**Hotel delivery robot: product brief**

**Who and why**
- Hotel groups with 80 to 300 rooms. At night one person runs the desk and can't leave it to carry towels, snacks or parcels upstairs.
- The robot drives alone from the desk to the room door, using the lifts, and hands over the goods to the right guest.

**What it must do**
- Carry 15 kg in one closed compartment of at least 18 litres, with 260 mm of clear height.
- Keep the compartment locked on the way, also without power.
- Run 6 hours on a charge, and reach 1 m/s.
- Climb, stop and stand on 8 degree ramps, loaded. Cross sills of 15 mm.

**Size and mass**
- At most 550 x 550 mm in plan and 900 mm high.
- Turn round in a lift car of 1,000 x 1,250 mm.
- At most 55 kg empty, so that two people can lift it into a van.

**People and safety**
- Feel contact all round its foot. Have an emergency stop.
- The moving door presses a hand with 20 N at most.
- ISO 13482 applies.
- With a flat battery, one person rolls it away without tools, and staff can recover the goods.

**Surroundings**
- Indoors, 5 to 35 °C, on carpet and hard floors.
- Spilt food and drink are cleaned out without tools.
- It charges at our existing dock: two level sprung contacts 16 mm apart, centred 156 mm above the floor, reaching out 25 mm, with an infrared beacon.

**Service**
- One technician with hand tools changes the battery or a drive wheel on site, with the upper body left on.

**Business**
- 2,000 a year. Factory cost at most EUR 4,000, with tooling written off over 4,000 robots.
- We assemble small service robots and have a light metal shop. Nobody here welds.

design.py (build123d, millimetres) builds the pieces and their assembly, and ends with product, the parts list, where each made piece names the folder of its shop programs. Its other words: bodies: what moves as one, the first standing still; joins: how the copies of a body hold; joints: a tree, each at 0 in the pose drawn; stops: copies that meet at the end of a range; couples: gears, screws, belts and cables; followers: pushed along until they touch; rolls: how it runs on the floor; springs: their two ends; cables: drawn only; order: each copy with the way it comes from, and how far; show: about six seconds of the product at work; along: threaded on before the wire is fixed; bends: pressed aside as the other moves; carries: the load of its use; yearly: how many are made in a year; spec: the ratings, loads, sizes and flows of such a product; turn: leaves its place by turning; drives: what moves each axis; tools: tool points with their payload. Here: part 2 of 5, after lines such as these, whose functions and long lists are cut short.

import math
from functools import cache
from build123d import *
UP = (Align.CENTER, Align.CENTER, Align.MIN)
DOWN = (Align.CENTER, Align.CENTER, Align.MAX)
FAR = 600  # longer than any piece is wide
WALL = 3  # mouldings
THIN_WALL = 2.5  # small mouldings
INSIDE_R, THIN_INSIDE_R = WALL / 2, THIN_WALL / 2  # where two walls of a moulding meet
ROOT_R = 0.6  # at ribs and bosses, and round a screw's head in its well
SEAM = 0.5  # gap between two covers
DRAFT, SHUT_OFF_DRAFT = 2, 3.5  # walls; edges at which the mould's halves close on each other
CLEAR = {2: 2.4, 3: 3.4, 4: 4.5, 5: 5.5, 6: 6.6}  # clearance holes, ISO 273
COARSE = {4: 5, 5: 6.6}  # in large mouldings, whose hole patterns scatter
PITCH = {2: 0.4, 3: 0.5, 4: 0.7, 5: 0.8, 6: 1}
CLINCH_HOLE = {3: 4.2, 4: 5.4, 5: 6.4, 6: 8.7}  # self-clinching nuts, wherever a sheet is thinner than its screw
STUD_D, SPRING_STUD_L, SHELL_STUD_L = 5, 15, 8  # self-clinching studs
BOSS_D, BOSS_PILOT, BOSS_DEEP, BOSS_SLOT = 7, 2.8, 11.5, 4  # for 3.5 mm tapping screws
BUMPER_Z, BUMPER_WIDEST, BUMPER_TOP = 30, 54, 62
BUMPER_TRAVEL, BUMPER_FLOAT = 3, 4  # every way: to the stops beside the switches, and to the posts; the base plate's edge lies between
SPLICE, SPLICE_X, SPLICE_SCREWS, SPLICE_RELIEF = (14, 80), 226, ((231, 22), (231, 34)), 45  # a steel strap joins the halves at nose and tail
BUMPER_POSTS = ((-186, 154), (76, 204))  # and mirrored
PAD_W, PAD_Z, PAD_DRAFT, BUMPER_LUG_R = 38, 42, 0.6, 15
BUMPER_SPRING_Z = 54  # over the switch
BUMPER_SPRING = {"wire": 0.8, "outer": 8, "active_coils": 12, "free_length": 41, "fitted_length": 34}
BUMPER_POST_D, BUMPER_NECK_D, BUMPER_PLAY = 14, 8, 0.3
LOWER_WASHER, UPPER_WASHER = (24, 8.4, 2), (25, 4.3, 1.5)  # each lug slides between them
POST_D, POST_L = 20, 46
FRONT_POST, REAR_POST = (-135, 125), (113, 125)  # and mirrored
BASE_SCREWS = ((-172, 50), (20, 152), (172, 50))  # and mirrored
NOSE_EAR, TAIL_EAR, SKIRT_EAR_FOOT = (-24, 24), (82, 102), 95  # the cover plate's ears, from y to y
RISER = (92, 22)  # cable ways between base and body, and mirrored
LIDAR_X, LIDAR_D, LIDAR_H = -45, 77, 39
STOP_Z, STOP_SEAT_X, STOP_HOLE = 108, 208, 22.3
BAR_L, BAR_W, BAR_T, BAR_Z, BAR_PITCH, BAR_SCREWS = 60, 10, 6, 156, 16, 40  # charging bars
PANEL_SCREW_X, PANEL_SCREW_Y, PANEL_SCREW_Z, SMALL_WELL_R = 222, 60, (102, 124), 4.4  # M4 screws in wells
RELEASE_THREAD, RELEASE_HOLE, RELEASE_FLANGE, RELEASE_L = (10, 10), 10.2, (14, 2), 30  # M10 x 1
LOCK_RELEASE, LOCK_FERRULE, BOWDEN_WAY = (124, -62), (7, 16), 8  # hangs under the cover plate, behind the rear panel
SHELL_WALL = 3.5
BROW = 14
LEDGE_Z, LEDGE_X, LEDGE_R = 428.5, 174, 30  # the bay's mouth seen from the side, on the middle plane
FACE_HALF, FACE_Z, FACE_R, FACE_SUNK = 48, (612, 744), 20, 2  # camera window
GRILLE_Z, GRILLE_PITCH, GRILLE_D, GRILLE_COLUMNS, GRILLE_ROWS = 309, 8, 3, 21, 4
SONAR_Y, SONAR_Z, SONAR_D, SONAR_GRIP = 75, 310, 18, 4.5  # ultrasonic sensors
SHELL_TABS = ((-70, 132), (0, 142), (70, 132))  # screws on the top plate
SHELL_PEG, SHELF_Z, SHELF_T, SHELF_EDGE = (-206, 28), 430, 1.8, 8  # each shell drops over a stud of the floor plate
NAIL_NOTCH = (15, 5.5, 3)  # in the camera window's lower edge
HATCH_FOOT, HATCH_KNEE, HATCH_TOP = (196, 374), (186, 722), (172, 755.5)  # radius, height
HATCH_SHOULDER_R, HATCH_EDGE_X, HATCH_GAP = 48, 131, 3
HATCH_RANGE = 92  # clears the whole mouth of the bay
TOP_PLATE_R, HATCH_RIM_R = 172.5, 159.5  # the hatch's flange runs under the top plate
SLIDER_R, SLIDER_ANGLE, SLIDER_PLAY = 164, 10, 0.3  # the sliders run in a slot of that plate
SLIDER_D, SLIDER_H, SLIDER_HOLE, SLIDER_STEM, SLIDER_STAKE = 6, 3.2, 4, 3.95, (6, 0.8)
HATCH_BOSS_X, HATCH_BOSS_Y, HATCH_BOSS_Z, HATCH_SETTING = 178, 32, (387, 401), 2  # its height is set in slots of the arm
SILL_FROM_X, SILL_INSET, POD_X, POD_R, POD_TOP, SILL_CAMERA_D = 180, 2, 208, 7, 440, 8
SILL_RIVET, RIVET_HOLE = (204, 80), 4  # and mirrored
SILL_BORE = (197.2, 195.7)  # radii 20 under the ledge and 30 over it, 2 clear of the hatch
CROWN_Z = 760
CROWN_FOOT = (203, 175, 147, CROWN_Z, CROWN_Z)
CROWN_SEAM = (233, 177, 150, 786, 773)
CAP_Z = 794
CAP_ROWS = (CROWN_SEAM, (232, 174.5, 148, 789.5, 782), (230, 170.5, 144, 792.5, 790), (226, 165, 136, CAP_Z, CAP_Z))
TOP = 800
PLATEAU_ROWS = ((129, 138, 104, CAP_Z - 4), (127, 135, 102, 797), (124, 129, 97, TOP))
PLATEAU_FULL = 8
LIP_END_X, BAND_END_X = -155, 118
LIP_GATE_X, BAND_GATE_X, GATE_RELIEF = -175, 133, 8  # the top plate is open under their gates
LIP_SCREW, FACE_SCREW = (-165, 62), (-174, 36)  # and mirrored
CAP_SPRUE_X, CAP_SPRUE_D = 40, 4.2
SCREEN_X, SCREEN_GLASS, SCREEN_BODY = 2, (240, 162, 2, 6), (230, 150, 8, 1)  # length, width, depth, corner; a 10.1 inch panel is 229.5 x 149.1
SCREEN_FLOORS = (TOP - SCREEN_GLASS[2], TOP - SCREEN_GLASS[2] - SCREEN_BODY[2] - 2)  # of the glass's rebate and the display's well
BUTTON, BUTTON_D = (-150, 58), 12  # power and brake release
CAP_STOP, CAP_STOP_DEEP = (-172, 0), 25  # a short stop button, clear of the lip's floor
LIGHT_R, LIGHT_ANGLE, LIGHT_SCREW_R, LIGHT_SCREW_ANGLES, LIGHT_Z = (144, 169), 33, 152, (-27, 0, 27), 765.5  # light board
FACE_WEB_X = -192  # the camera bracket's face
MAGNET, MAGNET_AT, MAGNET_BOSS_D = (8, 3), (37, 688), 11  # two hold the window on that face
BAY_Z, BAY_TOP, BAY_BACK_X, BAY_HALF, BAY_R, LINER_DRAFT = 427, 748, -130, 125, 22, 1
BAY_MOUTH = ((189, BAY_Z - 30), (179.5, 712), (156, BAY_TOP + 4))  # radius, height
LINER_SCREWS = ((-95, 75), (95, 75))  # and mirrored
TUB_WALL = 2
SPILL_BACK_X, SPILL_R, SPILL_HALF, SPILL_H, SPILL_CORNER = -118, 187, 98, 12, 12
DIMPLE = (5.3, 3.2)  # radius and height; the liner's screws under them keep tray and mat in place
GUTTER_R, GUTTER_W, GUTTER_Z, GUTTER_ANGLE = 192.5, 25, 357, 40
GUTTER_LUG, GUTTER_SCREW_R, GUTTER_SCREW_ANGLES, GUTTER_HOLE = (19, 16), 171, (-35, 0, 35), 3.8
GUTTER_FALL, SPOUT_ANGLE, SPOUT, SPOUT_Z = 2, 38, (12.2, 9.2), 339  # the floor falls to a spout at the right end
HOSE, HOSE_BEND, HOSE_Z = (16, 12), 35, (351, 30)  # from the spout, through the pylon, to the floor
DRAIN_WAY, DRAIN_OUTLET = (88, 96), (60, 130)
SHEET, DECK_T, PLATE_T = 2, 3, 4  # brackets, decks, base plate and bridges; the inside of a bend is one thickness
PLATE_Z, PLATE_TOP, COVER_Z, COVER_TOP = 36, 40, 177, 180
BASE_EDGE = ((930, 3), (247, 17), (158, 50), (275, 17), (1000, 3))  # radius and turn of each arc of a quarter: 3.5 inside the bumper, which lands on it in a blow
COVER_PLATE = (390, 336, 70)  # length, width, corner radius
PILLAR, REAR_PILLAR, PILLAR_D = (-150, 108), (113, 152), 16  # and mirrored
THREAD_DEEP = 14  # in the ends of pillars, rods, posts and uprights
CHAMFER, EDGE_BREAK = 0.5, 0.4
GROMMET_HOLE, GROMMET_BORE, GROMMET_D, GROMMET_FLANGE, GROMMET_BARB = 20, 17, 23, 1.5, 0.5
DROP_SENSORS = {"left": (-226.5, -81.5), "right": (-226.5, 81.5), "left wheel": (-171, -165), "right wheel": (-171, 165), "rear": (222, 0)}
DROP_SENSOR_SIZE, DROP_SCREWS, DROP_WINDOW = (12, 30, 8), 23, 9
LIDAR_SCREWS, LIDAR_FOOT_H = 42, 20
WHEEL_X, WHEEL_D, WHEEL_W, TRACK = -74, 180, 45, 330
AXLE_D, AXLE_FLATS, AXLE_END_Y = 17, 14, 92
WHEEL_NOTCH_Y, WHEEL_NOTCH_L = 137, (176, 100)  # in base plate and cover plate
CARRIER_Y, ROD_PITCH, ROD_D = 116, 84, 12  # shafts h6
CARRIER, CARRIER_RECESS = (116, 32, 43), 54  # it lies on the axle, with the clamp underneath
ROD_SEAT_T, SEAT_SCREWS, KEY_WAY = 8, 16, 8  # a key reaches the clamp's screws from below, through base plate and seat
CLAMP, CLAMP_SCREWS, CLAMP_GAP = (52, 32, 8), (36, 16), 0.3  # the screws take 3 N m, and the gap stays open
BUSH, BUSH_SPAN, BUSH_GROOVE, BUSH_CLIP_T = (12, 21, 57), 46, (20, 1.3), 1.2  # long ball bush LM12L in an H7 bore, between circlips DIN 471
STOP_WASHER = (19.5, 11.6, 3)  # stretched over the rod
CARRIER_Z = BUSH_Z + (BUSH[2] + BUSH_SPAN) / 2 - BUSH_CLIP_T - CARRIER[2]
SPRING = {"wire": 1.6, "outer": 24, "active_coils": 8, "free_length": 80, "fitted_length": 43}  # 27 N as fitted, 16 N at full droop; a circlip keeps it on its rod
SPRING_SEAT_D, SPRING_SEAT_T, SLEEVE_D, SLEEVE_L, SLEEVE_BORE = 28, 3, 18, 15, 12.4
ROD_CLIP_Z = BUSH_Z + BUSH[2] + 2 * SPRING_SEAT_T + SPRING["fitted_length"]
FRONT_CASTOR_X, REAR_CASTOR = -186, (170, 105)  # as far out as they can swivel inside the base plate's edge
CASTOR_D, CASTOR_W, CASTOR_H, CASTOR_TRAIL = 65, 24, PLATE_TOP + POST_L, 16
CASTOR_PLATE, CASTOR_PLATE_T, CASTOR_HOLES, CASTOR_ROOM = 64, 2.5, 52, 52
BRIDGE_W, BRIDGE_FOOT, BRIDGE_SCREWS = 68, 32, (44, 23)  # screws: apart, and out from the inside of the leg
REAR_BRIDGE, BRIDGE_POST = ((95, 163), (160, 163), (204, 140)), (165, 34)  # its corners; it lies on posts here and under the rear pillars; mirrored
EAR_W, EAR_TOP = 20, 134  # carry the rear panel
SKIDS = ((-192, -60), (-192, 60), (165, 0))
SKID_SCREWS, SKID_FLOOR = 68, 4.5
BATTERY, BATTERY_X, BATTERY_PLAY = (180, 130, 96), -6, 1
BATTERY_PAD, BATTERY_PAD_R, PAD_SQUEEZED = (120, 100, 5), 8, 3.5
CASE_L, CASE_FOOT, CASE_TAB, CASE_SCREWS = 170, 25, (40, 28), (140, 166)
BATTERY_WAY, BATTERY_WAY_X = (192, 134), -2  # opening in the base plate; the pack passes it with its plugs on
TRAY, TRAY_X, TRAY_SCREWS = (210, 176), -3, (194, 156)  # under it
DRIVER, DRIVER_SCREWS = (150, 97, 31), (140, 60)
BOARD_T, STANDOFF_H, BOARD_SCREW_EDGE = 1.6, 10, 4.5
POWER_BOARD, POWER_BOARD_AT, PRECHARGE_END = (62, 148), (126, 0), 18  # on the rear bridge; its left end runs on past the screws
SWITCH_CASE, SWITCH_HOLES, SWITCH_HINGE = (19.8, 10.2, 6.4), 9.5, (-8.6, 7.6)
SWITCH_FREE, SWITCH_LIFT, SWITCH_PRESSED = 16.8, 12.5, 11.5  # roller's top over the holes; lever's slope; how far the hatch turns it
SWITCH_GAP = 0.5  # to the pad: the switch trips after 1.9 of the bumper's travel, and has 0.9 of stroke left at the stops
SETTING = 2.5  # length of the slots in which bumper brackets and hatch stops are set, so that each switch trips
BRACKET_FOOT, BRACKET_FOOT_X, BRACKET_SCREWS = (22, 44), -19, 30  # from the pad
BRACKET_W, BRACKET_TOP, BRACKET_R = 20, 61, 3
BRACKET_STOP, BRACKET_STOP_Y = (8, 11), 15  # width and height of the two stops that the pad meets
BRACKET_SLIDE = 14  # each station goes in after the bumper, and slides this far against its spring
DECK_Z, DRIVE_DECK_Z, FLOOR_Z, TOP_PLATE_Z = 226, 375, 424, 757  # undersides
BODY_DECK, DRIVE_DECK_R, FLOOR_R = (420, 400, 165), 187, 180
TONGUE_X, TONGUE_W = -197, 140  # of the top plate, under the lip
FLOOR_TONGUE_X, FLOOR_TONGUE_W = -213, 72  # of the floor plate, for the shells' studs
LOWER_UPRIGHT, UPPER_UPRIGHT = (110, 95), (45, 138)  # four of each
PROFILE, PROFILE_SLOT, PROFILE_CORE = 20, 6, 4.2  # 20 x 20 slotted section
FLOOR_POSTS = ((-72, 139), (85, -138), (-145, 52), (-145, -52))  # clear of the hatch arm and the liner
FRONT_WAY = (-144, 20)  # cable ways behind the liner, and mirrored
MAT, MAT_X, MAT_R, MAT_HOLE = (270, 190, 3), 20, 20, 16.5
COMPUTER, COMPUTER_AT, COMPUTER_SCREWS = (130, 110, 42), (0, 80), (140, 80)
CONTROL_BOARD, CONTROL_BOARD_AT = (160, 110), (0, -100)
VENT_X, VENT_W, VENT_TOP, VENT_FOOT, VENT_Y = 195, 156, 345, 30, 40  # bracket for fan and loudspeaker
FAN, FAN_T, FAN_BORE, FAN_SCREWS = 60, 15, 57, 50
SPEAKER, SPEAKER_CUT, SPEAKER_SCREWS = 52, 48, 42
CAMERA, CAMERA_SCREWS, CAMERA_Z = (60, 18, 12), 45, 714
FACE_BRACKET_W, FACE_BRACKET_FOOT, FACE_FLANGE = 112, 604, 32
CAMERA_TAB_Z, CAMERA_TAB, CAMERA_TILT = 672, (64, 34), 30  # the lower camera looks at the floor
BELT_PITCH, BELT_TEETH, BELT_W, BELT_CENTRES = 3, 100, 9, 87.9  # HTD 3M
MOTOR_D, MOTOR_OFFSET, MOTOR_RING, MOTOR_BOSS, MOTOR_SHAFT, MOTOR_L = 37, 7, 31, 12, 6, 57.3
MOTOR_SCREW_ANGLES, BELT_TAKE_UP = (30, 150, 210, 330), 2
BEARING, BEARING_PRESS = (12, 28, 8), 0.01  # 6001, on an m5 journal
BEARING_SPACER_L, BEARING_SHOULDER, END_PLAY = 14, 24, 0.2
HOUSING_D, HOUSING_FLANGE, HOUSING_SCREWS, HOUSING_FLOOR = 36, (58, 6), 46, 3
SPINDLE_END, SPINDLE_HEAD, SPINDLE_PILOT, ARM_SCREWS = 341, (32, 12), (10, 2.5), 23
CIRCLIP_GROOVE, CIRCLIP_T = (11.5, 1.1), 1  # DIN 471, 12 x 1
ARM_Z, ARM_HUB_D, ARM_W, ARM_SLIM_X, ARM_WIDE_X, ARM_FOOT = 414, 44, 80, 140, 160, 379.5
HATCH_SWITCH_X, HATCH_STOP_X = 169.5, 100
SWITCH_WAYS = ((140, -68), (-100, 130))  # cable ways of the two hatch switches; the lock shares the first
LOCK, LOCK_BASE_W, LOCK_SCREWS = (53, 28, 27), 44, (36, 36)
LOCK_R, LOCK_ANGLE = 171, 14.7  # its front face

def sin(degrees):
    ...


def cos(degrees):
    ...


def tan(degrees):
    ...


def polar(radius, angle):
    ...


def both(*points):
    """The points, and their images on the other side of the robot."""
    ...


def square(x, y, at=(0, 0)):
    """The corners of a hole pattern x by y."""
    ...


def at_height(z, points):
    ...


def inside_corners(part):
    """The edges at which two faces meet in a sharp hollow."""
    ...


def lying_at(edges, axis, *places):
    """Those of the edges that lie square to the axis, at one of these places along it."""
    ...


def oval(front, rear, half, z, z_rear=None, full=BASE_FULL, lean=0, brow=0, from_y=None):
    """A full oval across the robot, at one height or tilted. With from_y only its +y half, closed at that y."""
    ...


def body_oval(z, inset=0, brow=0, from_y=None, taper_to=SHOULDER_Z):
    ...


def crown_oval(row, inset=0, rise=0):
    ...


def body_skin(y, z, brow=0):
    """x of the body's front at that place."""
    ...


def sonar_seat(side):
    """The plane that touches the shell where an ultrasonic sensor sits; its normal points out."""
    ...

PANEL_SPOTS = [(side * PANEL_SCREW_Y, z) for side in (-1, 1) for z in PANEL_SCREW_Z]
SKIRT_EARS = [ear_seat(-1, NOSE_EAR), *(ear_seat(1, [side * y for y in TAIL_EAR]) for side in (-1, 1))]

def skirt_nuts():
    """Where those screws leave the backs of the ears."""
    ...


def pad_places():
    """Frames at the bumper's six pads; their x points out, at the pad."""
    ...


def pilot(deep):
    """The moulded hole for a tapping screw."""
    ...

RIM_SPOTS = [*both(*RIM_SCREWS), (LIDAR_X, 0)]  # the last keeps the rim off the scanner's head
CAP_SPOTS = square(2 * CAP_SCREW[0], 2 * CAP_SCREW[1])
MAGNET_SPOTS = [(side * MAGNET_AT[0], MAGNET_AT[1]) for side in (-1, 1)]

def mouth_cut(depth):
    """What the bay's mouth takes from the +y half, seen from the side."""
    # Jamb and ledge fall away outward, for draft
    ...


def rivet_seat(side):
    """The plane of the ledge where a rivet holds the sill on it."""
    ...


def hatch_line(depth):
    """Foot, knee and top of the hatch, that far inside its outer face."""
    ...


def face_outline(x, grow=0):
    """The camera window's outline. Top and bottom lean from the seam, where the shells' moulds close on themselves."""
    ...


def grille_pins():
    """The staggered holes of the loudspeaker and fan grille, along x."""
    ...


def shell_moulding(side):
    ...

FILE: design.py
def drilled_shell(side):
    with BuildPart() as shell:
        add(shell_moulding(side))
        add(grille_pins(), mode=Mode.SUBTRACT)
        with Locations((*SHELL_PEG, SHELF_Z)):
            Cylinder(COARSE[STUD_D] / 2, 3 * SHELF_T, mode=Mode.SUBTRACT)
        with Locations(*at_height(CROWN_Z, SHELL_TABS)):
            Cylinder(CLEAR[4] / 2, 3 * WALL, mode=Mode.SUBTRACT)
        with Locations(sonar_seat(1)):
            Cylinder(SONAR_D / 2, 4 * SHELL_WALL, mode=Mode.SUBTRACT)
        with Locations(rivet_seat(1)):
            Cylinder(RIVET_HOLE / 2, 3 * SHELL_WALL, mode=Mode.SUBTRACT)
    return shell.part


def make_right_shell():
    return drilled_shell(1)


def make_left_shell():
    with BuildPart() as shell:
        add(drilled_shell(-1))
        mirror(about=Plane.XZ, mode=Mode.REPLACE)
    return shell.part


def face_form(depth):
    """A shallow cup on the camera bracket, whose front follows the brow."""
    sections, back = [], FACE_WEB_X + 10
    for z in (FACE_Z[0] - 10, FACE_Z[1] + 10):
        edge, middle = ((body_skin(y, z, BROW) + FACE_SUNK + depth, y, z) for y in (FACE_HALF + 5, 0))
        ends = [(edge[0], -edge[1], z), (back, -edge[1], z), (back, edge[1], z), edge]
        sections.append(Wire([Edge.make_three_point_arc(edge, middle, ends[0]), *Wire.make_polygon(ends, close=False).edges()]))
    with BuildPart() as form:
        loft([face_outline(FACE_WEB_X + depth, -depth), face_outline(FACE_WEB_X - 30, -depth - 30 * tan(1))])
        add(Solid.make_loft(sections), mode=Mode.INTERSECT)
    return form.part


def nail_notch(grow=0):
    width, height, radius = NAIL_NOTCH
    with BuildPart() as notch:
        with BuildSketch(Plane.YZ.offset(FACE_WEB_X + 1)):
            with Locations((0, FACE_Z[0])):
                RectangleRounded(width + 2 * grow, 2 * (height + grow), radius + grow)
        extrude(amount=-40, taper=-SHUT_OFF_DRAFT)
    return notch.part


def make_camera_window():
    with BuildPart() as window:
        add(face_form(0))
        add(face_form(THIN_WALL), mode=Mode.SUBTRACT)
        fillet(inside_corners(window.part), THIN_INSIDE_R)
        add(nail_notch(), mode=Mode.SUBTRACT)
        with BuildPart(mode=Mode.PRIVATE) as bosses:
            with BuildSketch(Plane.YZ.offset(FACE_WEB_X)):
                with Locations(*MAGNET_SPOTS):
                    Circle(MAGNET_BOSS_D / 2)
                    Circle(MAGNET[0] / 2 - 0.4, mode=Mode.SUBTRACT)
            extrude(amount=-30, taper=-PAD_DRAFT)
            add(face_form(THIN_WALL / 2), mode=Mode.INTERSECT)
        add(bosses.part)
        fillet(inside_corners(window.part), ROOT_R)
        with Locations(Plane.YZ.offset(FACE_WEB_X)):
            with Locations(*MAGNET_SPOTS):
                Cylinder(MAGNET[0] / 2 + 0.1, MAGNET[1], align=DOWN, mode=Mode.SUBTRACT)
    return window.part


@cache
def hatch_moulding():
    outer, inner = hatch_line(0), hatch_line(WALL)
    with BuildPart() as hatch:
        with BuildSketch(Plane.XZ) as section:
            with BuildLine():
                Polyline(inner[1], inner[0], outer[0], outer[1])
                RadiusArc(outer[1], outer[2], -HATCH_SHOULDER_R)
                Polyline(outer[2], (HATCH_RIM_R, outer[2][1] + 0.2), (HATCH_RIM_R, inner[2][1] + 0.2), inner[2])
                RadiusArc(inner[2], inner[1], HATCH_SHOULDER_R - WALL)
            make_face()
            fillet(section.vertices().sort_by_distance((*inner[2], 0))[0], WALL)
        revolve(axis=Axis.Z, revolution_arc=60)
        mirror(about=Plane.XZ)
        split(bisect_by=Plane.YZ.offset(HATCH_EDGE_X))
        spots = [(side * HATCH_BOSS_Y, z) for side in (-1, 1) for z in HATCH_BOSS_Z]
        with BuildSketch(Plane.YZ.offset(HATCH_BOSS_X)):
            with Locations(*spots):
                Circle(BOSS_D / 2)
        extrude(amount=math.sqrt((HATCH_FOOT[0] - 2) ** 2 - HATCH_BOSS_Y**2) - HATCH_BOSS_X, taper=-1)
        fillet(inside_corners(hatch.part), ROOT_R)
        with Locations(Plane.YZ.offset(HATCH_BOSS_X)):
            with Locations(*spots):
                add(pilot(BOSS_DEEP), mode=Mode.SUBTRACT)
    return hatch.part


def make_hatch():
    with BuildPart() as hatch:
        add(hatch_moulding())
        with Locations(*at_height(HATCH_TOP[1], both(polar(SLIDER_R, SLIDER_ANGLE)))):
            Cylinder(SLIDER_HOLE / 2, 2 * WALL + 2, mode=Mode.SUBTRACT)
    return hatch.part


def sill_layer(low, high):
    """What lies between two heights over the ledge, on both sides of the robot."""
    with BuildPart() as layer:
        with Locations((SILL_FROM_X, 0, LEDGE_Z)):
            Box(60, 150, 80, align=(Align.MIN, Align.MIN, Align.CENTER))
        if low is not None:
            add(mouth_cut(-low), mode=Mode.INTERSECT)
        add(mouth_cut(-high), mode=Mode.SUBTRACT)
        mirror(about=Plane.XZ)
    return layer.part


def make_sill():
    with BuildPart() as sill:
        add(sill_layer(0, THIN_WALL))
        loft([body_oval(LEDGE_Z + rise, SILL_INSET) for rise in (-20, 30)], mode=Mode.INTERSECT)
        with Locations((0, 0, LEDGE_Z - 20)):
            Cone(*SILL_BORE, 50, align=UP, mode=Mode.SUBTRACT)
        with Locations((POD_X, 0, LEDGE_Z + 1)):  # pod for the camera that looks up at the guest
            Cone(POD_R + 1, POD_R - 0.5, POD_TOP - LEDGE_Z - 1, align=UP)
        with Locations((POD_X, 0, POD_TOP)):
            Cone(SILL_CAMERA_D / 2 + 0.18, SILL_CAMERA_D / 2 + 0.03, 15, align=DOWN, mode=Mode.SUBTRACT)
        with Locations(*at_height(LEDGE_Z, both(SILL_RIVET))):
            Cylinder(RIVET_HOLE / 2 + 0.4, 6 * THIN_WALL, mode=Mode.SUBTRACT)
    return sill.part


@cache
def crown_form(depth):
    """The bowl under the cap, of which lip and light band are the two ends."""
    front, rear, half, _, _ = CROWN_SEAM
    with BuildPart() as form:
        foot = (CROWN_FOOT[0] - 0.2 * depth, *(size - depth for size in CROWN_FOOT[1:3]), CROWN_Z + depth, CROWN_Z + depth)
        loft([crown_oval(foot), crown_oval((front - 1.3 * depth, rear - depth, half - depth, *CROWN_SEAM[3:]), 0, 0.2 * depth - SEAM / 2)])
    return form.part


def crown_end(x):
    """The plane at which lip or light band ends, with draft; its normal points into the piece."""
    return Plane((x, 0, CROWN_Z), z_dir=(math.copysign(1, x), 0, -tan(SHUT_OFF_DRAFT)))


def make_lip():
    with BuildPart() as lip:
        add(crown_form(0))
        add(crown_form(WALL), mode=Mode.SUBTRACT)
        fillet(inside_corners(lip.part), WALL)
        split(bisect_by=crown_end(LIP_END_X))
        with BuildSketch(Plane.XY.offset(CROWN_Z)):
            with Locations(*both(LIP_SCREW)):
                Circle(CLEAR[4] / 2)
            with Locations(*both(FACE_SCREW)):  # room for the camera bracket's screws
                Circle(CLEAR[6] / 2)
        extrude(amount=WALL + 1, mode=Mode.SUBTRACT)
    return lip.part


def make_light_band():
    spots = [polar(LIGHT_SCREW_R, a) for a in LIGHT_SCREW_ANGLES]
    with BuildPart() as band:
        add(crown_form(0))
        add(crown_form(THIN_WALL), mode=Mode.SUBTRACT)
        fillet(inside_corners(band.part), THIN_INSIDE_R)
        split(bisect_by=crown_end(BAND_END_X))
        with Locations(*at_height(CROWN_Z + 1, spots)):  # bosses under the light board
            Cone(BOSS_D / 2 + 0.2, BOSS_D / 2, LIGHT_Z - CROWN_Z - 1, align=UP)
            Cylinder(CLEAR[3] / 2, 4 * WALL, mode=Mode.SUBTRACT)
        fillet(inside_corners(band.part), ROOT_R)
    return band.part


def screen_pocket(depth):
    """The rebate for the glass and the well for the display, that far into their walls."""
    with BuildPart() as pocket:
        for (length, width, _, corner), floor in zip((SCREEN_GLASS, SCREEN_BODY), SCREEN_FLOORS):
            with BuildSketch(Plane.XY.offset(floor - depth)):
                with Locations((SCREEN_X, 0)):
                    RectangleRounded(length + 2 * (SEAM + depth), width + 2 * (SEAM + depth), corner + SEAM + depth)
            extrude(amount=TOP + 1 - floor, taper=-DRAFT)
        if depth == WALL:  # on its back, a round runs out just inside the plateau's wall
            with Locations((SCREEN_X, 0, TOP - WALL + 0.02)):
                Box(SCREEN_GLASS[0] + 4 * WALL, SCREEN_GLASS[1] + 4 * WALL, 2 * WALL, align=UP)
            fillet(inside_corners(pocket.part), THIN_INSIDE_R)
    return pocket.part


@cache
def cap_form(depth):
    shares = ((1, -0.3), (1, -0.2), (0.85, -0.55), (0.4, -1))
    with BuildPart() as form:
        loft([crown_oval(row, depth * inward, depth * up + SEAM / 2 * (row is CROWN_SEAM)) for row, (inward, up) in zip(CAP_ROWS, shares)])
        loft([oval(front - depth * inward, rear - depth * inward, half - depth * inward, z + depth * up, full=PLATEAU_FULL) for (front, rear, half, z), (inward, up) in zip(PLATEAU_ROWS, shares[1:])])
        add(screen_pocket(depth), mode=Mode.SUBTRACT)
    return form.part


def cap_wells(depth):
    """The wells of the cap's screws, that far into their walls."""
    high = CAP_Z - CROWN_Z - WALL / 2 if depth == WALL else CAP_Z - CROWN_Z
    with BuildPart() as wells:
        with Locations(*at_height(CROWN_Z + WALL - depth, CAP_SPOTS)):
            Cone(SMALL_WELL_R + 0.8 * depth, SMALL_WELL_R + 0.8 * depth + high * tan(1), high, align=UP)
    return wells.part


def make_top_cap():
    rebate, well = SCREEN_FLOORS
    high = well - WALL - CROWN_Z  # up to the display's well
    lean = high * tan(PAD_DRAFT)
    with BuildPart() as cap:
        add(cap_form(0))
        add(cap_form(WALL), mode=Mode.SUBTRACT)
        for z, radius in ((CAP_Z, INSIDE_R), (well, THIN_INSIDE_R), (rebate, SEAM)):  # the last stays clear of the glass
            fillet(lying_at(inside_corners(cap.part), Axis.Z, z), radius)
        fillet(lying_at(cap.edges(), Axis.Z, well - WALL), THIN_INSIDE_R + WALL)
        add(cap_wells(WALL))
        add(cap_wells(0), mode=Mode.SUBTRACT)
        with Locations((CAP_SPRUE_X, 0, CROWN_Z)):  # the sprue's root, over the top plate's window
            Cone(CAP_SPRUE_D / 2, CAP_SPRUE_D / 2 + lean, high + 1, align=UP)
        fillet(lying_at(inside_corners(cap.part), Axis.Z, CROWN_Z + WALL, well - WALL, CAP_Z - WALL), ROOT_R)
        with BuildSketch(Plane.XY.offset(CROWN_Z - 1)):
            with Locations(*both(BUTTON)):
                Circle(BUTTON_D / 2 + 0.1)
            with Locations(CAP_STOP):
                Circle(STOP_HOLE / 2)
            with Locations(*CAP_SPOTS):
                Circle(CLEAR[4] / 2)
            RectangleRounded(50, 30, 5)  # for the screen's plug
        extrude(amount=TOP - CROWN_Z + 2, mode=Mode.SUBTRACT)
    return cap.part


def liner_form(depth):
    """The bay, open to +x. Its floor is level; the draft that this lacks is in the ceiling."""
    sections = []
    for x in (BAY_BACK_X + depth, FAR / 2):
        short = BAY_MOUTH[0][0] - x
        with BuildSketch(Plane.YZ.offset(x)) as section:
            with Locations((0, BAY_Z + depth)):
                RectangleRounded(2 * (BAY_HALF - depth - (short - 55) * tan(LINER_DRAFT)), BAY_TOP - BAY_Z - 2 * depth - short * tan(2 * LINER_DRAFT), BAY_R - depth, align=(Align.CENTER, Align.MIN))
        sections.append(section.sketch)
    with BuildPart() as form:
        loft(sections)
        fillet(form.edges().group_by(Axis.X)[0], 10 - depth)
    return form.part


def liner_mouth(inset=0):
    with BuildPart() as mouth:
        with BuildSketch(Plane.YZ):
            rows = [(r - inset, z) for r, z in BAY_MOUTH]
            Polygon((0, rows[0][1] - 50), (rows[0][0], rows[0][1] - 50), *rows, (rows[-1][0], rows[-1][1] + 50), (0, rows[-1][1] + 50), align=None)
        revolve(axis=Axis.Z)
        with Locations((0, 0, (BAY_Z + BAY_TOP) / 2)):
            Box(FAR, FAR, FAR, align=(Align.MAX, Align.CENTER, Align.CENTER))
    return mouth.part


LINER_TILT = Location((0, 0, 0), (0, LINER_DRAFT, 0)) * Location((0, 0, -BAY_Z))  # from the robot to the liner's own frame, whose x is the mould's pull


@cache
def liner_moulding():
    with BuildPart() as liner:
        add(liner_form(0))
        add(liner_form(WALL), mode=Mode.SUBTRACT)
        add(liner_mouth(), mode=Mode.INTERSECT)
    return liner.part


def make_bay_liner():
    with BuildPart() as drilled:
        add(liner_moulding())
        with Locations(*at_height(BAY_Z, both(*LINER_SCREWS))):
            Cylinder(CLEAR[5] / 2, 3 * WALL, mode=Mode.SUBTRACT)
    with BuildPart() as liner:
        add(drilled.part.moved(LINER_TILT))
    return liner.part


def spill_form(depth):
    with BuildPart() as form:
        with BuildSketch(Plane.XY.offset(depth)) as plan:
            Circle(SPILL_R - depth)
            with Locations((SPILL_BACK_X + depth, 0)):
                Rectangle(FAR, 2 * (SPILL_HALF - depth), align=(Align.MIN, Align.CENTER), mode=Mode.INTERSECT)
            fillet(plan.vertices().filter_by(lambda v: abs(v.Y) > 1), SPILL_CORNER - depth)
        extrude(amount=SPILL_H, taper=-DRAFT)
        with Locations(*both(*LINER_SCREWS)):
            Cone(DIMPLE[0] + depth + 0.3, DIMPLE[0] + depth, DIMPLE[1] + depth, align=UP, mode=Mode.SUBTRACT)
    return form.part


def make_spill_tray():
    with BuildPart() as tray:
        add(spill_form(0))
        add(spill_form(TUB_WALL), mode=Mode.SUBTRACT)
    return tray.part


def gutter_form(depth):
    with BuildPart() as form:
        with BuildSketch(Plane.XY.offset(DRIVE_DECK_Z - WALL)):
            with BuildLine(mode=Mode.PRIVATE):
                middle = CenterArc((0, 0), GUTTER_R, -GUTTER_ANGLE, 2 * GUTTER_ANGLE)
            SlotArc(middle, GUTTER_W - 2 * depth)
        extrude(amount=DRIVE_DECK_Z - SPOUT_Z, dir=(0, 0, -1), taper=DRAFT)
        split(bisect_by=Plane((0, 0, GUTTER_Z + depth), z_dir=(0, tan(GUTTER_FALL), 1)))
        radius, high = (SPOUT[0] + (SPOUT[1] - SPOUT[0]) * depth / TUB_WALL) / 2, GUTTER_Z + TUB_WALL - SPOUT_Z
        with Locations((*polar(GUTTER_R, SPOUT_ANGLE), SPOUT_Z)):
            Cone(radius, radius + high * tan(PAD_DRAFT), high, align=UP)
    return form.part


def make_gutter():
    """Hangs under the drive deck's rim, and leads what falls between bay and sill to the drain hose."""
    with BuildPart() as gutter:
        add(gutter_form(0))
        add(gutter_form(TUB_WALL), mode=Mode.SUBTRACT)
        with BuildSketch(Plane.XY.offset(DRIVE_DECK_Z - WALL)):
            for angle in GUTTER_SCREW_ANGLES:
                with Locations(Location(polar(GUTTER_R - GUTTER_W / 2 + TUB_WALL - 0.2, angle), angle)):
                    RectangleRounded(*GUTTER_LUG, 1, align=(Align.MAX, Align.CENTER))
            holes(GUTTER_HOLE, GUTTER_SPOTS)
        extrude(amount=WALL)
    return gutter.part


# ---------------------------------------------------------------- hole patterns


def ring(d, angles, at=(0, 0)):
    return [(at[0] + x, at[1] + y) for x, y in (polar(d / 2, a) for a in angles)]


def board_screws(size, at=(0, 0)):
    """One at each corner, and one in the middle of each long side."""
    x, y = (length - 2 * BOARD_SCREW_EDGE for length in size)
    return square(x, y, at) + [(at[0] + side * x / 2 * (x < y), at[1] + side * y / 2 * (x > y)) for side in (-1, 1)]


def spots(places, points):
    """Where these points of each placed piece lie in plan."""
    return [tuple((place * Location(point)).position)[:2] for place in places for point in points]


RODS = [(WHEEL_X + x, y) for x, y in square(ROD_PITCH, 2 * CARRIER_Y)]
CASTORS = [(FRONT_CASTOR_X, 0), *both(REAR_CASTOR)]
BRIDGE_HOLES = square(BRIDGE_SCREWS[0], 2 * (CASTOR_ROOM + BRIDGE_SCREWS[1]))
BRIDGE_SPOTS = [(FRONT_CASTOR_X + x, y) for x, y in BRIDGE_HOLES]
BRIDGE_POSTS = both(BRIDGE_POST, REAR_PILLAR)
CARRIERS = both((WHEEL_X, CARRIER_Y))
SKID_SPOTS = [(x + side * SKID_SCREWS / 2, y) for x, y in SKIDS for side in (-1, 1)]
SEAT_SPOTS = [(x, y + side * SEAT_SCREWS / 2) for x, y in CARRIERS for side in (-1, 1)]
CLAMP_SPOTS = [spot for carrier in CARRIERS for spot in square(*CLAMP_SCREWS, carrier)]
BRACKET_HOLES = both((BRACKET_FOOT_X, BRACKET_SCREWS / 2))
SWITCH_PLACE = Location((-SWITCH_FREE - SWITCH_GAP, 0, 0), (0, 0, -90))  # on its bracket
SWITCH_SCREWS = [(side * SWITCH_HOLES / 2, 0) for side in (-1, 1)]
DROP_SPOTS = [(x, y + side * DROP_SCREWS / 2) for x, y in DROP_SENSORS.values() for side in (-1, 1)]
LOWER_UPRIGHTS, UPPER_UPRIGHTS = (square(2 * x, 2 * y) for x, y in (LOWER_UPRIGHT, UPPER_UPRIGHT))
VENT_SPOTS = both((VENT_X - VENT_FOOT + 10, VENT_Y))
MOTOR_SPOTS = ring(MOTOR_RING, MOTOR_SCREW_ANGLES, (-BELT_CENTRES, -MOTOR_OFFSET))
HOUSING_SPOTS = ring(HOUSING_SCREWS, range(45, 360, 90))
ARM_SPOTS = ring(ARM_SCREWS, range(0, 360, 120))
LIGHT_SPOTS = ring(2 * LIGHT_SCREW_R, LIGHT_SCREW_ANGLES)
BOSS_SPOTS = [(side * HATCH_BOSS_Y, z) for side in (-1, 1) for z in HATCH_BOSS_Z]
CASE_SPOTS = square(*CASE_SCREWS, (BATTERY_X, 0))
TRAY_SPOTS = square(*TRAY_SCREWS, (TRAY_X, 0))
GUTTER_SPOTS = ring(2 * GUTTER_SCREW_R, GUTTER_SCREW_ANGLES)
LOCK_HOLES = square(*LOCK_SCREWS, (-LOCK[0] / 2, 0))
LOCK_SEAT = Rot(0, 0, LOCK_ANGLE) * Pos(LOCK_R, 0)  # its bolt points along x
CASE_TOP = 2 * PAD_SQUEEZED + BATTERY[2] + SHEET - PLATE_T  # over the base plate
HATCH_STOPS = [Rot(0, 0, turn) * Pos(HATCH_STOP_X, side * (ARM_HUB_D + POST_D) / 2) for side, turn in ((-1, 0), (1, HATCH_RANGE))]  # posts that the arm meets
CAMERA_TAB_PLACE = Location((FACE_WEB_X, 0, CAMERA_TAB_Z), (0, -CAMERA_TILT, 0))  # x goes into the tab, -z along it


def roller_top(turn):
    """How far a switch's roller stands over its mounting holes, with the lever pressed by that angle."""
    return SWITCH_HINGE[1] + 16 * sin(SWITCH_LIFT - turn) + 3.4 * cos(SWITCH_LIFT - turn) + 2.4


def hatch_switch_places():
    """The switches that the hatch arm meets, shut and open; the second lies on its other side."""
    y = ARM_W / 2 + roller_top(SWITCH_PRESSED)
    return [Location((HATCH_SWITCH_X, -y, 0)), Rot(0, 0, HATCH_RANGE) * Location((HATCH_SWITCH_X, y, SWITCH_CASE[2]), (180, 0, 0))]


def holes(d, points):
    """Round holes in the sketch at hand. A hole of a whole thread size is tapped."""
    with Locations(*points):
        Circle(d / 2, mode=Mode.SUBTRACT)


def windows(length, width, points, radius=12):
    with Locations(*points):
        RectangleRounded(length, width, radius, mode=Mode.SUBTRACT)


def sharp_corners(face):
    """The corners of its outline that aren't rounded yet."""
    edges = face.outer_wire().order_edges()
    kinks = [after @ 0 for before, after in zip(edges, edges[1:] + edges[:1]) if (before % 1).get_angle(after % 0) > 1]
    return [face.vertices().sort_by_distance(kink)[0] for kink in kinks]


def strip(plane, thickness, *points):
    """The section of a bent strip, whose middle runs through the points."""
    with BuildSketch(plane) as section:
        with BuildLine():
            FilletPolyline(*points, radius=1.5 * thickness)
        trace(line_width=thickness)
    return section.sketch


@cache
def tapped(d, deep=THREAD_DEEP):
    """What drill and tap take out of a blind hole that goes down from z = 0."""
    core, drilled = (d - PITCH[d]) / 2, deep + 3 * PITCH[d]
    with BuildPart() as hole:
        with BuildSketch(Plane.XZ):
            Polygon((0, 0), (d / 2, 0), (d / 2, -deep), (core, -deep), (core, -drilled), (0, -drilled - core * tan(31)), align=None)
        revolve(axis=Axis.Z)
    return hole.part

# ---------------------------------------------------------------- base frame


@cache
def base_plate_blank():
    with BuildPart() as plate:
        with BuildSketch() as flat:
            with BuildLine():
                starts = [sum(turn for _, turn in BASE_EDGE[:k]) for k in range(len(BASE_EDGE))]
                at = (sum(radius * (cos(start) - cos(start + turn)) for (radius, turn), start in zip(BASE_EDGE, starts)), 0)
                for (radius, turn), start in zip(BASE_EDGE, starts):
                    at = JernArc(at, polar(1, start + 90), radius, turn) @ 1
                mirror(about=Plane.YZ)
                mirror(about=Plane.XZ)
            make_face()
            windows(WHEEL_NOTCH_L[0], 200, both((WHEEL_X, WHEEL_NOTCH_Y + 100)), 8)
            fillet(sharp_corners(flat.face()), 3)
            holes(2 * CASTOR_ROOM, CASTORS)  # room for the castors to swivel
            holes(KEY_WAY, CLAMP_SPOTS)
            holes(HOSE[0], [DRAIN_OUTLET])
            windows(*BATTERY_WAY, [(BATTERY_WAY_X, 0)], 4)
            holes(CLEAR[6], RODS + both(PILLAR) + BRIDGE_POSTS + SEAT_SPOTS)
            holes(CLINCH_HOLE[6], BRIDGE_SPOTS)
            holes(CLEAR[4], both(*BUMPER_POSTS))
            with Locations(*pad_places()):
                with Locations(*BRACKET_HOLES):
                    SlotCenterToCenter(SETTING, CLEAR[4], mode=Mode.SUBTRACT)
                with Locations(*spots([Pos(-BRACKET_SLIDE / 2, 0) * SWITCH_PLACE], SWITCH_SCREWS)):  # room for the screws' tips
                    SlotCenterToCenter(BRACKET_SLIDE, CLEAR[4], mode=Mode.SUBTRACT)
            holes(4, CASE_SPOTS + TRAY_SPOTS + SKID_SPOTS)
            holes(3, DROP_SPOTS)
            holes(DROP_WINDOW, DROP_SENSORS.values())
        extrude(amount=PLATE_T)
    return plate.part


def handled_contours(face):
    """The outline of a plate, and the openings that a hand goes through."""
    return [wire for wire in face.wires() if wire.bounding_box().size.X > CASTOR_ROOM]


def open_holes(face):
    """The smaller holes and slots of a plate that no screw or clinch nut fills."""
    spans = [(wire, round(max(wire.bounding_box().size), 2)) for wire in face.inner_wires()]
    return [wire for wire, span in spans if KEY_WAY <= span <= CASTOR_ROOM and span not in CLINCH_HOLE.values()]


def make_base_plate():
    with BuildPart() as plate:
        add(base_plate_blank())
        under, *_, upper = plate.faces().sort_by(Axis.Z)
        chamfer([edge for wire in handled_contours(upper) + handled_contours(under) + open_holes(under) for edge in wire.edges()], EDGE_BREAK)
    return plate.part


def make_battery_tray():
    """Comes off from below, with the battery on it."""
    with BuildPart() as tray:
        with BuildSketch():
            with Locations((TRAY_X, 0)):
                RectangleRounded(*TRAY, 6)
            holes(CLEAR[4], TRAY_SPOTS)
            holes(CLEAR[5], CASE_SPOTS)  # room for the screws' tips
        extrude(amount=DECK_T)
    return tray.part


def make_cover_plate():
    with BuildPart() as plate:
        with BuildSketch() as flat:
            RectangleRounded(*COVER_PLATE)
            windows(WHEEL_NOTCH_L[1], 100, both((WHEEL_X, WHEEL_NOTCH_Y + 50)), 8)
            fillet([v for v in flat.vertices() if abs(v.Y) > WHEEL_NOTCH_Y + 20 and abs(abs(v.X - WHEEL_X) - WHEEL_NOTCH_L[1] / 2) < 0.1], 0.8)
            holes(CLEAR[6], RODS + both(PILLAR, REAR_PILLAR, FRONT_POST, REAR_POST))
            holes(CLINCH_HOLE[6], CARRIERS)
            holes(RELEASE_HOLE, [LOCK_RELEASE])
            holes(CLINCH_HOLE[5], both(*BASE_SCREWS))
            holes(CLEAR[3], square(LIDAR_SCREWS, LIDAR_SCREWS, (LIDAR_X, 0)))
            holes(GROMMET_HOLE, [*both(RISER), DRAIN_WAY])
            windows(70, 80, both((30, 95)))  # air for the driver, and a way to the plugs
        extrude(amount=DECK_T)
        for ear, (start, end) in zip(SKIRT_EARS, (NOSE_EAR, TAIL_EAR, TAIL_EAR)):  # ears that hang down behind the skirts
            upright = Plane((*tuple(ear.origin)[:2], 0), x_dir=ear.x_dir.cross(Vector(0, 0, 1)), z_dir=-ear.x_dir)
            lean = math.degrees(math.asin(ear.z_dir.Z))
            knee, foot = (((ear.origin.Z - z) * tan(lean) - DECK_T / 2 / cos(lean), z - COVER_Z) for z in (COVER_Z + DECK_T / 2, SKIRT_EAR_FOOT))
            extrude(strip(upright, DECK_T, (-45, DECK_T / 2), knee, foot), (end - start) / 2, both=True)
        fillet([e for e in plate.edges() if abs(e.length - DECK_T) < 0.01 and e.center().Z < SKIRT_EAR_FOOT + 1 - COVER_Z], 3)
        with Locations(*[Pos(0, 0, -COVER_Z) * seat.location for seat in skirt_nuts()]):
            Cylinder(CLINCH_HOLE[4] / 2, 3 * DECK_T, mode=Mode.SUBTRACT)
    return plate.part


def make_front_bridge():
    leg, top = CASTOR_ROOM + PLATE_T / 2, CASTOR_H - PLATE_TOP + PLATE_T / 2
    half = [(leg - PLATE_T / 2 + BRIDGE_FOOT, PLATE_T / 2), (leg, PLATE_T / 2), (leg, top)]
    with BuildPart() as bridge:
        extrude(strip(Plane.YZ, PLATE_T, *half, *[(-y, z) for y, z in half[::-1]]), BRIDGE_W / 2, both=True)
        fillet([e for e in bridge.edges().filter_by(Axis.Z) if abs(e.center().Y) > half[0][0] - 1], 3)
        with BuildSketch():
            with Locations(*BRIDGE_HOLES):
                Circle(CLEAR[6] / 2)
            with Locations(*square(CASTOR_HOLES, CASTOR_HOLES)):
                Circle(CLINCH_HOLE[5] / 2)
        extrude(amount=CASTOR_H, mode=Mode.SUBTRACT)
    return bridge.part


def make_rear_bridge():
    """Carries the rear castors and the power board, and on its ears the rear panel."""
    x, z = PANEL_SCREW_X - PLATE_T / 2, PLATE_T / 2
    with BuildPart() as bridge:
        with BuildSketch() as flat:
            Polygon(*[(u, -v) for u, v in REAR_BRIDGE], *REAR_BRIDGE[::-1], align=None)
            fillet(flat.vertices(), 5)
            holes(CLEAR[6], BRIDGE_POSTS)
            holes(CLINCH_HOLE[5], [point for castor in CASTORS[1:] for point in square(CASTOR_HOLES, CASTOR_HOLES, castor)])
            holes(3, board_screws(POWER_BOARD, POWER_BOARD_AT))
        extrude(amount=PLATE_T)
        for side in (-1, 1):
            extrude(strip(Plane.XZ.offset(side * PANEL_SCREW_Y), PLATE_T, (REAR_BRIDGE[-1][0] - 1, z), (x, z), (x, EAR_TOP - CASTOR_H)), EAR_W / 2, both=True)
        fillet(bridge.edges().filter_by(Axis.X).group_by(Axis.Z)[-1], 3)
        with BuildSketch(Plane.YZ.offset(x)):
            with Locations(*[(y, z - CASTOR_H) for y, z in PANEL_SPOTS]):
                Circle(4 / 2)
        extrude(amount=PLATE_T, both=True, mode=Mode.SUBTRACT)
    return bridge.part


def spacer_bar(d, length):
    """A round bar with an M6 thread in each end."""
    with BuildPart() as bar:
        Cylinder(d / 2, length, align=UP)
        chamfer(bar.edges().filter_by(GeomType.CIRCLE), CHAMFER)
        with Locations(Location((0, 0, length)), Location((0, 0, 0), (180, 0, 0))):
            add(tapped(6), mode=Mode.SUBTRACT)
    return bar.part


def make_pillar():
    return spacer_bar(PILLAR_D, COVER_Z - PLATE_TOP)


def make_rear_pillar():
    return spacer_bar(PILLAR_D, COVER_Z - CASTOR_H - PLATE_T)


def make_guide_rod():
    with BuildPart() as rod:
        add(spacer_bar(ROD_D, COVER_Z - PLATE_TOP))
        with BuildSketch(Plane.XY.offset(ROD_CLIP_Z + CIRCLIP_T - PLATE_TOP)):  # groove for the circlip over the spring
            Circle(ROD_D)
            Circle(CIRCLIP_GROOVE[0] / 2, mode=Mode.SUBTRACT)
        extrude(amount=-CIRCLIP_GROOVE[1], mode=Mode.SUBTRACT)
    return rod.part


def make_post():
    return spacer_bar(POST_D, POST_L)


def make_battery_case():
    side, top = BATTERY[1] / 2 + BATTERY_PLAY + SHEET / 2, CASE_TOP - SHEET / 2
    end = BATTERY[0] / 2 + BATTERY_PLAY + SHEET / 2
    half = [(side + CASE_FOOT, SHEET / 2), (side, SHEET / 2), (side, top)]
    with BuildPart() as case:
        extrude(strip(Plane.YZ, SHEET, *half, *[(-y, z) for y, z in half[::-1]]), CASE_L / 2, both=True)
        extrude(strip(Plane.XZ, SHEET, (-end, CASE_TOP - CASE_TAB[1]), (-end, top), (end, top), (end, CASE_TOP - CASE_TAB[1])), CASE_TAB[0] / 2, both=True)
        fillet([e for e in case.edges().filter_by(Axis.Z) if abs(e.center().Y) > half[0][0] - 1], 3)
        fillet([e for e in case.edges().filter_by(Axis.X) if abs(e.center().Z - CASE_TOP + CASE_TAB[1]) < 0.1], 3)
        with BuildSketch():
            with Locations(*square(*CASE_SCREWS)):
                Circle(CLEAR[4] / 2)
            with Locations(*square(*DRIVER_SCREWS)):
                Circle(CLINCH_HOLE[4] / 2)
        extrude(amount=CASE_TOP, mode=Mode.SUBTRACT)
    return case.part


def make_battery_pad():
    with BuildPart() as pad:
        with BuildSketch():
            RectangleRounded(*BATTERY_PAD[:2], BATTERY_PAD_R)
        extrude(amount=BATTERY_PAD[2])
    return pad.part


def make_charging_bar():
    with BuildPart() as bar:
        Box(BAR_L, BAR_W, BAR_T, align=UP)
        with GridLocations(BAR_SCREWS, 0, 2, 1):
            Hole(4 / 2)
        Hole(3 / 2)
    return bar.part


def make_bumper_post():
    shoulder = BUMPER_TOP - WALL - LOWER_WASHER[2] - PLATE_TOP
    with BuildPart() as post:
        Cylinder(BUMPER_POST_D / 2, shoulder, align=UP)
        Cylinder(BUMPER_NECK_D / 2, BUMPER_TOP + BUMPER_PLAY - PLATE_TOP, align=UP)
        chamfer([e for e in post.edges().filter_by(GeomType.CIRCLE) if e.radius > BUMPER_NECK_D / 2 + 1 or e.center().Z > shoulder + 1], CHAMFER)
        Hole(4 / 2)
    return post.part


def make_bumper_bracket():
    """Carries a switch, the stops that guard it, and the stud that guides a spring. The pad's face is x = 0."""
    back = -BUMPER_SPRING["fitted_length"] - SHEET / 2
    with BuildPart() as bracket:
        extrude(strip(Plane.XZ, SHEET, (BRACKET_FOOT_X, SHEET / 2), (back, SHEET / 2), (back, BRACKET_TOP - PLATE_TOP)), BRACKET_W / 2, both=True)
        fillet(bracket.edges().filter_by(Axis.X).group_by(Axis.Z)[-1], BRACKET_R)
        with BuildSketch():
            with Locations((BRACKET_FOOT_X, 0)):
                RectangleRounded(*BRACKET_FOOT, BRACKET_R)
        extrude(amount=SHEET)
        with BuildSketch(*[Plane.XZ.offset(side * BRACKET_STOP_Y) for side in (-1, 1)]):  # the stops, bent up from the foot
            for inset, mode in ((0, Mode.ADD), (SHEET, Mode.SUBTRACT)):
                with Locations((-BUMPER_TRAVEL - inset, inset)):
                    RectangleRounded(BRACKET_W, BRACKET_W, 2 * SHEET - inset, align=(Align.MAX, Align.MIN), mode=mode)
            Rectangle(-BRACKET_FOOT_X / 2, BRACKET_STOP[1], align=(Align.MAX, Align.MIN), mode=Mode.INTERSECT)
        extrude(amount=BRACKET_STOP[0] / 2, both=True)
        with BuildSketch():
            with Locations(*BRACKET_HOLES):
                Circle(CLINCH_HOLE[4] / 2)
            with Locations(*spots([SWITCH_PLACE], SWITCH_SCREWS)):
                Circle(2 / 2)
        extrude(amount=SHEET, mode=Mode.SUBTRACT)
        with Locations(Location((back, 0, BUMPER_SPRING_Z - PLATE_TOP), (0, 90, 0))):
            Cylinder(STUD_D / 2, 2 * SHEET, mode=Mode.SUBTRACT)
    return bracket.part


def make_bumper_splice():
    """Drawn at the tail. At the nose its hollow edge clears the castor."""
    with BuildPart() as splice:
        with BuildSketch():
            with Locations((SPLICE_X, 0)):
                RectangleRounded(*SPLICE, 3, align=(Align.MIN, Align.CENTER))
            holes(2 * SPLICE_RELIEF, [(-FRONT_CASTOR_X, 0)])
            holes(3, both(*SPLICE_SCREWS))
        extrude(amount=DECK_T)
    return splice.part


def coil(spring):
    with BuildPart() as tube:
        Cylinder(spring["outer"] / 2, spring["fitted_length"], align=UP)
        Hole(spring["outer"] / 2 - spring["wire"])
    return tube.part


def make_bumper_spring():
    return coil(BUMPER_SPRING)


# ---------------------------------------------------------------- suspension


def make_suspension_spring():
    return coil(SPRING)


def make_rod_seat():
    """Holds the feet of two rods at their pitch."""
    with BuildPart() as seat:
        Box(CARRIER[0], CARRIER[1], ROD_SEAT_T, align=UP)
        with Locations((0, 0, ROD_SEAT_T)):
            with GridLocations(ROD_PITCH, 0, 2, 1):
                CounterSinkHole(ROD_D / 2, ROD_D / 2 + CHAMFER, counter_sink_angle=90)
            with GridLocations(0, SEAT_SCREWS, 1, 2):
                Hole(6 / 2)
            with GridLocations(*CLAMP_SCREWS, 2, 2):
                Hole(KEY_WAY / 2)
    return seat.part


def make_wheel_carrier():
    """Drawn with the clamp's side up."""
    length, width, height = CARRIER
    axle = CARRIER_Z + height - WHEEL_D / 2
    with BuildPart() as carrier:
        Box(length, width, height, align=UP)
        with Locations((0, 0, axle + AXLE_FLATS / 2 - CLAMP_GAP)):
            Box(CARRIER_RECESS, width, height, align=UP, mode=Mode.SUBTRACT)
            with Locations(*square(*CLAMP_SCREWS)):
                add(tapped(6), mode=Mode.SUBTRACT)
        with Locations((0, 0, axle - AXLE_FLATS / 2)):  # the axle's flat lies on the floor of this slot
            Box(AXLE_D + 0.1, width, height, align=UP, mode=Mode.SUBTRACT)
        with Locations(Location((0, 0, height)), Location((0, 0, 0), (180, 0, 0))):
            with GridLocations(ROD_PITCH, 0, 2, 1):
                CounterSinkHole(BUSH[1] / 2, BUSH[1] / 2 + CHAMFER, counter_sink_angle=90)
    return carrier.part


def make_axle_clamp():
    with BuildPart() as clamp:
        Box(*CLAMP, align=UP)
        with GridLocations(*CLAMP_SCREWS, 2, 2):
            Hole(CLEAR[6] / 2)
    return clamp.part


def make_spring_seat():
    top, lean = SPRING_SEAT_T + SLEEVE_L, tan(PAD_DRAFT)
    with BuildPart() as seat:
        with BuildSketch(Plane.XZ) as section:
            Polygon((SLEEVE_BORE / 2 + top * lean, 0), (SPRING_SEAT_D / 2, 0), (SPRING_SEAT_D / 2 - 0.1, SPRING_SEAT_T), (SLEEVE_D / 2, SPRING_SEAT_T), (SLEEVE_D / 2 - SLEEVE_L * lean, top), (SLEEVE_BORE / 2, top), align=None)
            fillet(section.vertices().sort_by_distance((SLEEVE_D / 2, SPRING_SEAT_T, 0))[0], 0.4)
        revolve(axis=Axis.Z)
    return seat.part


def make_stop_washer():
    with BuildPart() as washer:
        Cylinder(STOP_WASHER[0] / 2, STOP_WASHER[2], align=UP)
        Hole(STOP_WASHER[1] / 2)
    return washer.part


# ---------------------------------------------------------------- body frame


def make_body_deck():
    with BuildPart() as deck:
        with BuildSketch():
            RectangleRounded(*BODY_DECK)
            holes(CLEAR[6], both(FRONT_POST, REAR_POST))
            holes(CLEAR[5], LOWER_UPRIGHTS)
            holes(CLINCH_HOLE[5], RIM_SPOTS)
            holes(3, square(*COMPUTER_SCREWS, COMPUTER_AT) + VENT_SPOTS + board_screws(CONTROL_BOARD, CONTROL_BOARD_AT))
            holes(GROMMET_HOLE, [*both(RISER), DRAIN_WAY, LOCK_RELEASE])
            windows(75, 60, both((-122, 42)))  # over the air inlets
        extrude(amount=DECK_T)
    return deck.part


def make_drive_deck():
    with BuildPart() as deck:
        with BuildSketch():
            Circle(DRIVE_DECK_R)
            holes(CLEAR[6], FLOOR_POSTS)
            holes(CLEAR[5], LOWER_UPRIGHTS)
            holes(CLEAR[4], HOUSING_SPOTS)
            holes(BEARING_SHOULDER, [(0, 0)])
            holes(2, spots(hatch_switch_places(), SWITCH_SCREWS))
            holes(3, spots([LOCK_SEAT], LOCK_HOLES) + GUTTER_SPOTS)
            holes(GROMMET_HOLE, [*both(FRONT_WAY), *SWITCH_WAYS])
            with Locations(*HATCH_STOPS):
                SlotCenterToCenter(SETTING, CLEAR[6], rotation=90, mode=Mode.SUBTRACT)
            for d, points in ((MOTOR_BOSS + 0.4, [(-BELT_CENTRES, 0)]), (CLEAR[3], MOTOR_SPOTS)):  # the motor slides, to tighten the belt
                with Locations(*points):
                    SlotCenterToCenter(BELT_TAKE_UP, d, mode=Mode.SUBTRACT)
        extrude(amount=DECK_T)
    return deck.part


def make_floor_plate():
    with BuildPart() as plate:
        with BuildSketch():
            Circle(FLOOR_R)
            RectangleRounded(-FLOOR_TONGUE_X, FLOOR_TONGUE_W, 8, align=(Align.MAX, Align.CENTER))
            holes(STUD_D, both(SHELL_PEG))
            holes(CLEAR[6], FLOOR_POSTS)
            holes(CLEAR[5], UPPER_UPRIGHTS)
            holes(CLINCH_HOLE[5], both(*LINER_SCREWS))
            holes(GROMMET_HOLE, both(FRONT_WAY))
        extrude(amount=DECK_T)
    return plate.part


def make_top_plate():
    with BuildPart() as plate:
        with BuildSketch():
            Circle(TOP_PLATE_R)
            RectangleRounded(-TONGUE_X, TONGUE_W, 25, align=(Align.MAX, Align.CENTER))
            holes(CLEAR[5], UPPER_UPRIGHTS)
            holes(CLINCH_HOLE[4], both(*SHELL_TABS, LIP_SCREW) + CAP_SPOTS)
            with BuildLine(mode=Mode.PRIVATE):
                track = CenterArc((0, 0), SLIDER_R, -SLIDER_ANGLE - 2, HATCH_RANGE + 2 * SLIDER_ANGLE + 4)
            SlotArc(track, SLIDER_D + 2 * SLIDER_PLAY, mode=Mode.SUBTRACT)
            holes(3, LIGHT_SPOTS + both(FACE_SCREW))
            holes(GATE_RELIEF, [(LIP_GATE_X, 0), (BAND_GATE_X, 0)])
            holes(GROMMET_HOLE, both(FRONT_WAY))
            windows(120, 190, [(0, 0)], 20)
        extrude(amount=DECK_T)
    return plate.part


def profile_outline():
    """Corners of the slotted section, a quarter at a time."""
    edge, slot = PROFILE / 2, PROFILE_SLOT / 2
    lip, web = edge - 1.8, 3.9
    half = [(edge - 1, -edge), (edge, 1 - edge), (edge, -slot), (lip, -slot), (lip, -5.5), (web + 2.8, -5.5), (web, -2.7)]
    side = half + [(x, -y) for x, y in half[:1:-1]]
    return [(round(x * cos(a) - y * sin(a), 3), round(x * sin(a) + y * cos(a), 3)) for a in range(0, 360, 90) for x, y in side]


def upright(length):
    with BuildPart() as bar:
        with BuildSketch():
            Polygon(*profile_outline(), align=None)
            holes(PROFILE_CORE, [(0, 0)])
        extrude(amount=length)
        with Locations(Location((0, 0, length)), Location((0, 0, 0), (180, 0, 0))):
            Cylinder(5 / 2, THREAD_DEEP, align=DOWN, mode=Mode.SUBTRACT)
    return bar.part


def make_lower_upright():
    return upright(DRIVE_DECK_Z - DECK_Z - DECK_T)


def make_upper_upright():
    return upright(TOP_PLATE_Z - FLOOR_Z - DECK_T)


def make_vent_bracket():
    """Stands behind the grille, with the fan on the right and the loudspeaker on the left."""
    foot, z = DECK_Z + DECK_T, GRILLE_Z - DECK_Z - DECK_T
    with BuildPart() as bracket:
        extrude(strip(Plane.XZ, SHEET, (VENT_X - VENT_FOOT, SHEET / 2), (VENT_X - SHEET / 2, SHEET / 2), (VENT_X - SHEET / 2, VENT_TOP - foot)), VENT_W / 2, both=True)
        fillet(bracket.edges().filter_by(Axis.Z).group_by(Axis.X)[0] + bracket.edges().filter_by(Axis.X).group_by(Axis.Z)[-1], 3)
        with Locations(*VENT_SPOTS):
            Cylinder(CLEAR[3] / 2, 4 * SHEET, mode=Mode.SUBTRACT)
        with BuildSketch(Plane.YZ.offset(VENT_X)):
            for y, opening, pitch, d in ((VENT_Y, FAN_BORE, FAN_SCREWS, CLINCH_HOLE[4]), (-VENT_Y, SPEAKER_CUT, SPEAKER_SCREWS, CLINCH_HOLE[3])):
                with Locations((y, z)):
                    Circle(opening / 2)
                    with GridLocations(pitch, pitch, 2, 2):
                        Circle(d / 2)
        extrude(amount=-SHEET, mode=Mode.SUBTRACT)
    return bracket.part


def camera_places():
    """The backs of the two depth cameras; z is the way they look, x their length."""
    facing = Plane((0, 0, 0), x_dir=(0, 1, 0), z_dir=(-1, 0, 0)).location
    return [Location((FACE_WEB_X, 0, CAMERA_Z)) * facing, CAMERA_TAB_PLACE * Location((0, 0, CAMERA[1] / 2 + 2 - CAMERA_TAB[1])) * facing]


def make_camera_bracket():
    web, under = FACE_WEB_X + SHEET / 2, TOP_PLATE_Z - SHEET / 2
    knee = CAMERA_TAB_Z + SHEET / 2 * tan(CAMERA_TILT / 2)
    root, reach = knee + 2 * SHEET, CAMERA_TAB[1] + SHEET / 2 * tan(CAMERA_TILT / 2)
    with BuildPart() as bracket:
        extrude(strip(Plane.XZ, SHEET, (FACE_WEB_X + FACE_FLANGE, under), (web, under), (web, FACE_BRACKET_FOOT)), FACE_BRACKET_W / 2, both=True)
        fillet(bracket.edges().filter_by(Axis.Z).group_by(Axis.X)[-1] + bracket.edges().filter_by(Axis.X).group_by(Axis.Z)[0], 5)
        with Locations((web, 0, root)):  # the tab is cut free on three sides
            Box(2 * SHEET, CAMERA_TAB[0] + 3 * SHEET, CAMERA_TAB[1] + 4 * SHEET, align=DOWN, mode=Mode.SUBTRACT)
        extrude(strip(Plane.XZ, SHEET, (web, root + 1), (web, knee), (web + reach * sin(CAMERA_TILT), knee - reach * cos(CAMERA_TILT))), CAMERA_TAB[0] / 2, both=True)
        with Locations(*at_height(under, both(FACE_SCREW))):
            Cylinder(CLEAR[3] / 2, 2 * SHEET, mode=Mode.SUBTRACT)
        with Locations(Location((web, 0, FACE_Z[1] - THIN_WALL / 2), (0, 90, 0))):  # room for what is left of the window's gate
            Cylinder(GATE_RELIEF / 2, 2 * SHEET, mode=Mode.SUBTRACT)
        with Locations(*camera_places()):
            Cylinder(12 / 2, 2 * SHEET, mode=Mode.SUBTRACT)  # for the plug
            with GridLocations(CAMERA_SCREWS, 0, 2, 1):
                Cylinder(CLEAR[3] / 2, 2 * SHEET, mode=Mode.SUBTRACT)
    return bracket.part


def make_bay_mat():
    with BuildPart() as mat:
        with BuildSketch():
            with Locations((MAT_X, 0)):
                RectangleRounded(*MAT[:2], MAT_R)
            holes(MAT_HOLE, both(*LINER_SCREWS))  # over the tray's dimples
        extrude(amount=MAT[2])
    return mat.part


# ---------------------------------------------------------------- hatch drive

UPPER_BEARING_Z = DRIVE_DECK_Z - END_PLAY - BEARING[2]
LOWER_BEARING_Z = UPPER_BEARING_Z - BEARING_SPACER_L - BEARING[2]


def make_bearing_housing():
    """Hangs under the drive deck, which shuts the bearings in."""
    deep = DRIVE_DECK_Z - LOWER_BEARING_Z
    with BuildPart() as housing:
        Cylinder(HOUSING_FLANGE[0] / 2, HOUSING_FLANGE[1], align=DOWN)
        Cylinder(HOUSING_D / 2, deep + HOUSING_FLOOR, align=DOWN)
        Cylinder(BEARING[1] / 2, deep, align=DOWN, mode=Mode.SUBTRACT)
        rims = housing.edges().filter_by(GeomType.CIRCLE).group_by(Axis.Z)
        chamfer(rims[0] + rims[-1], CHAMFER)
        Hole(BEARING_SHOULDER / 2)
        with Locations(*HOUSING_SPOTS):
            Hole(4 / 2)
    return housing.part
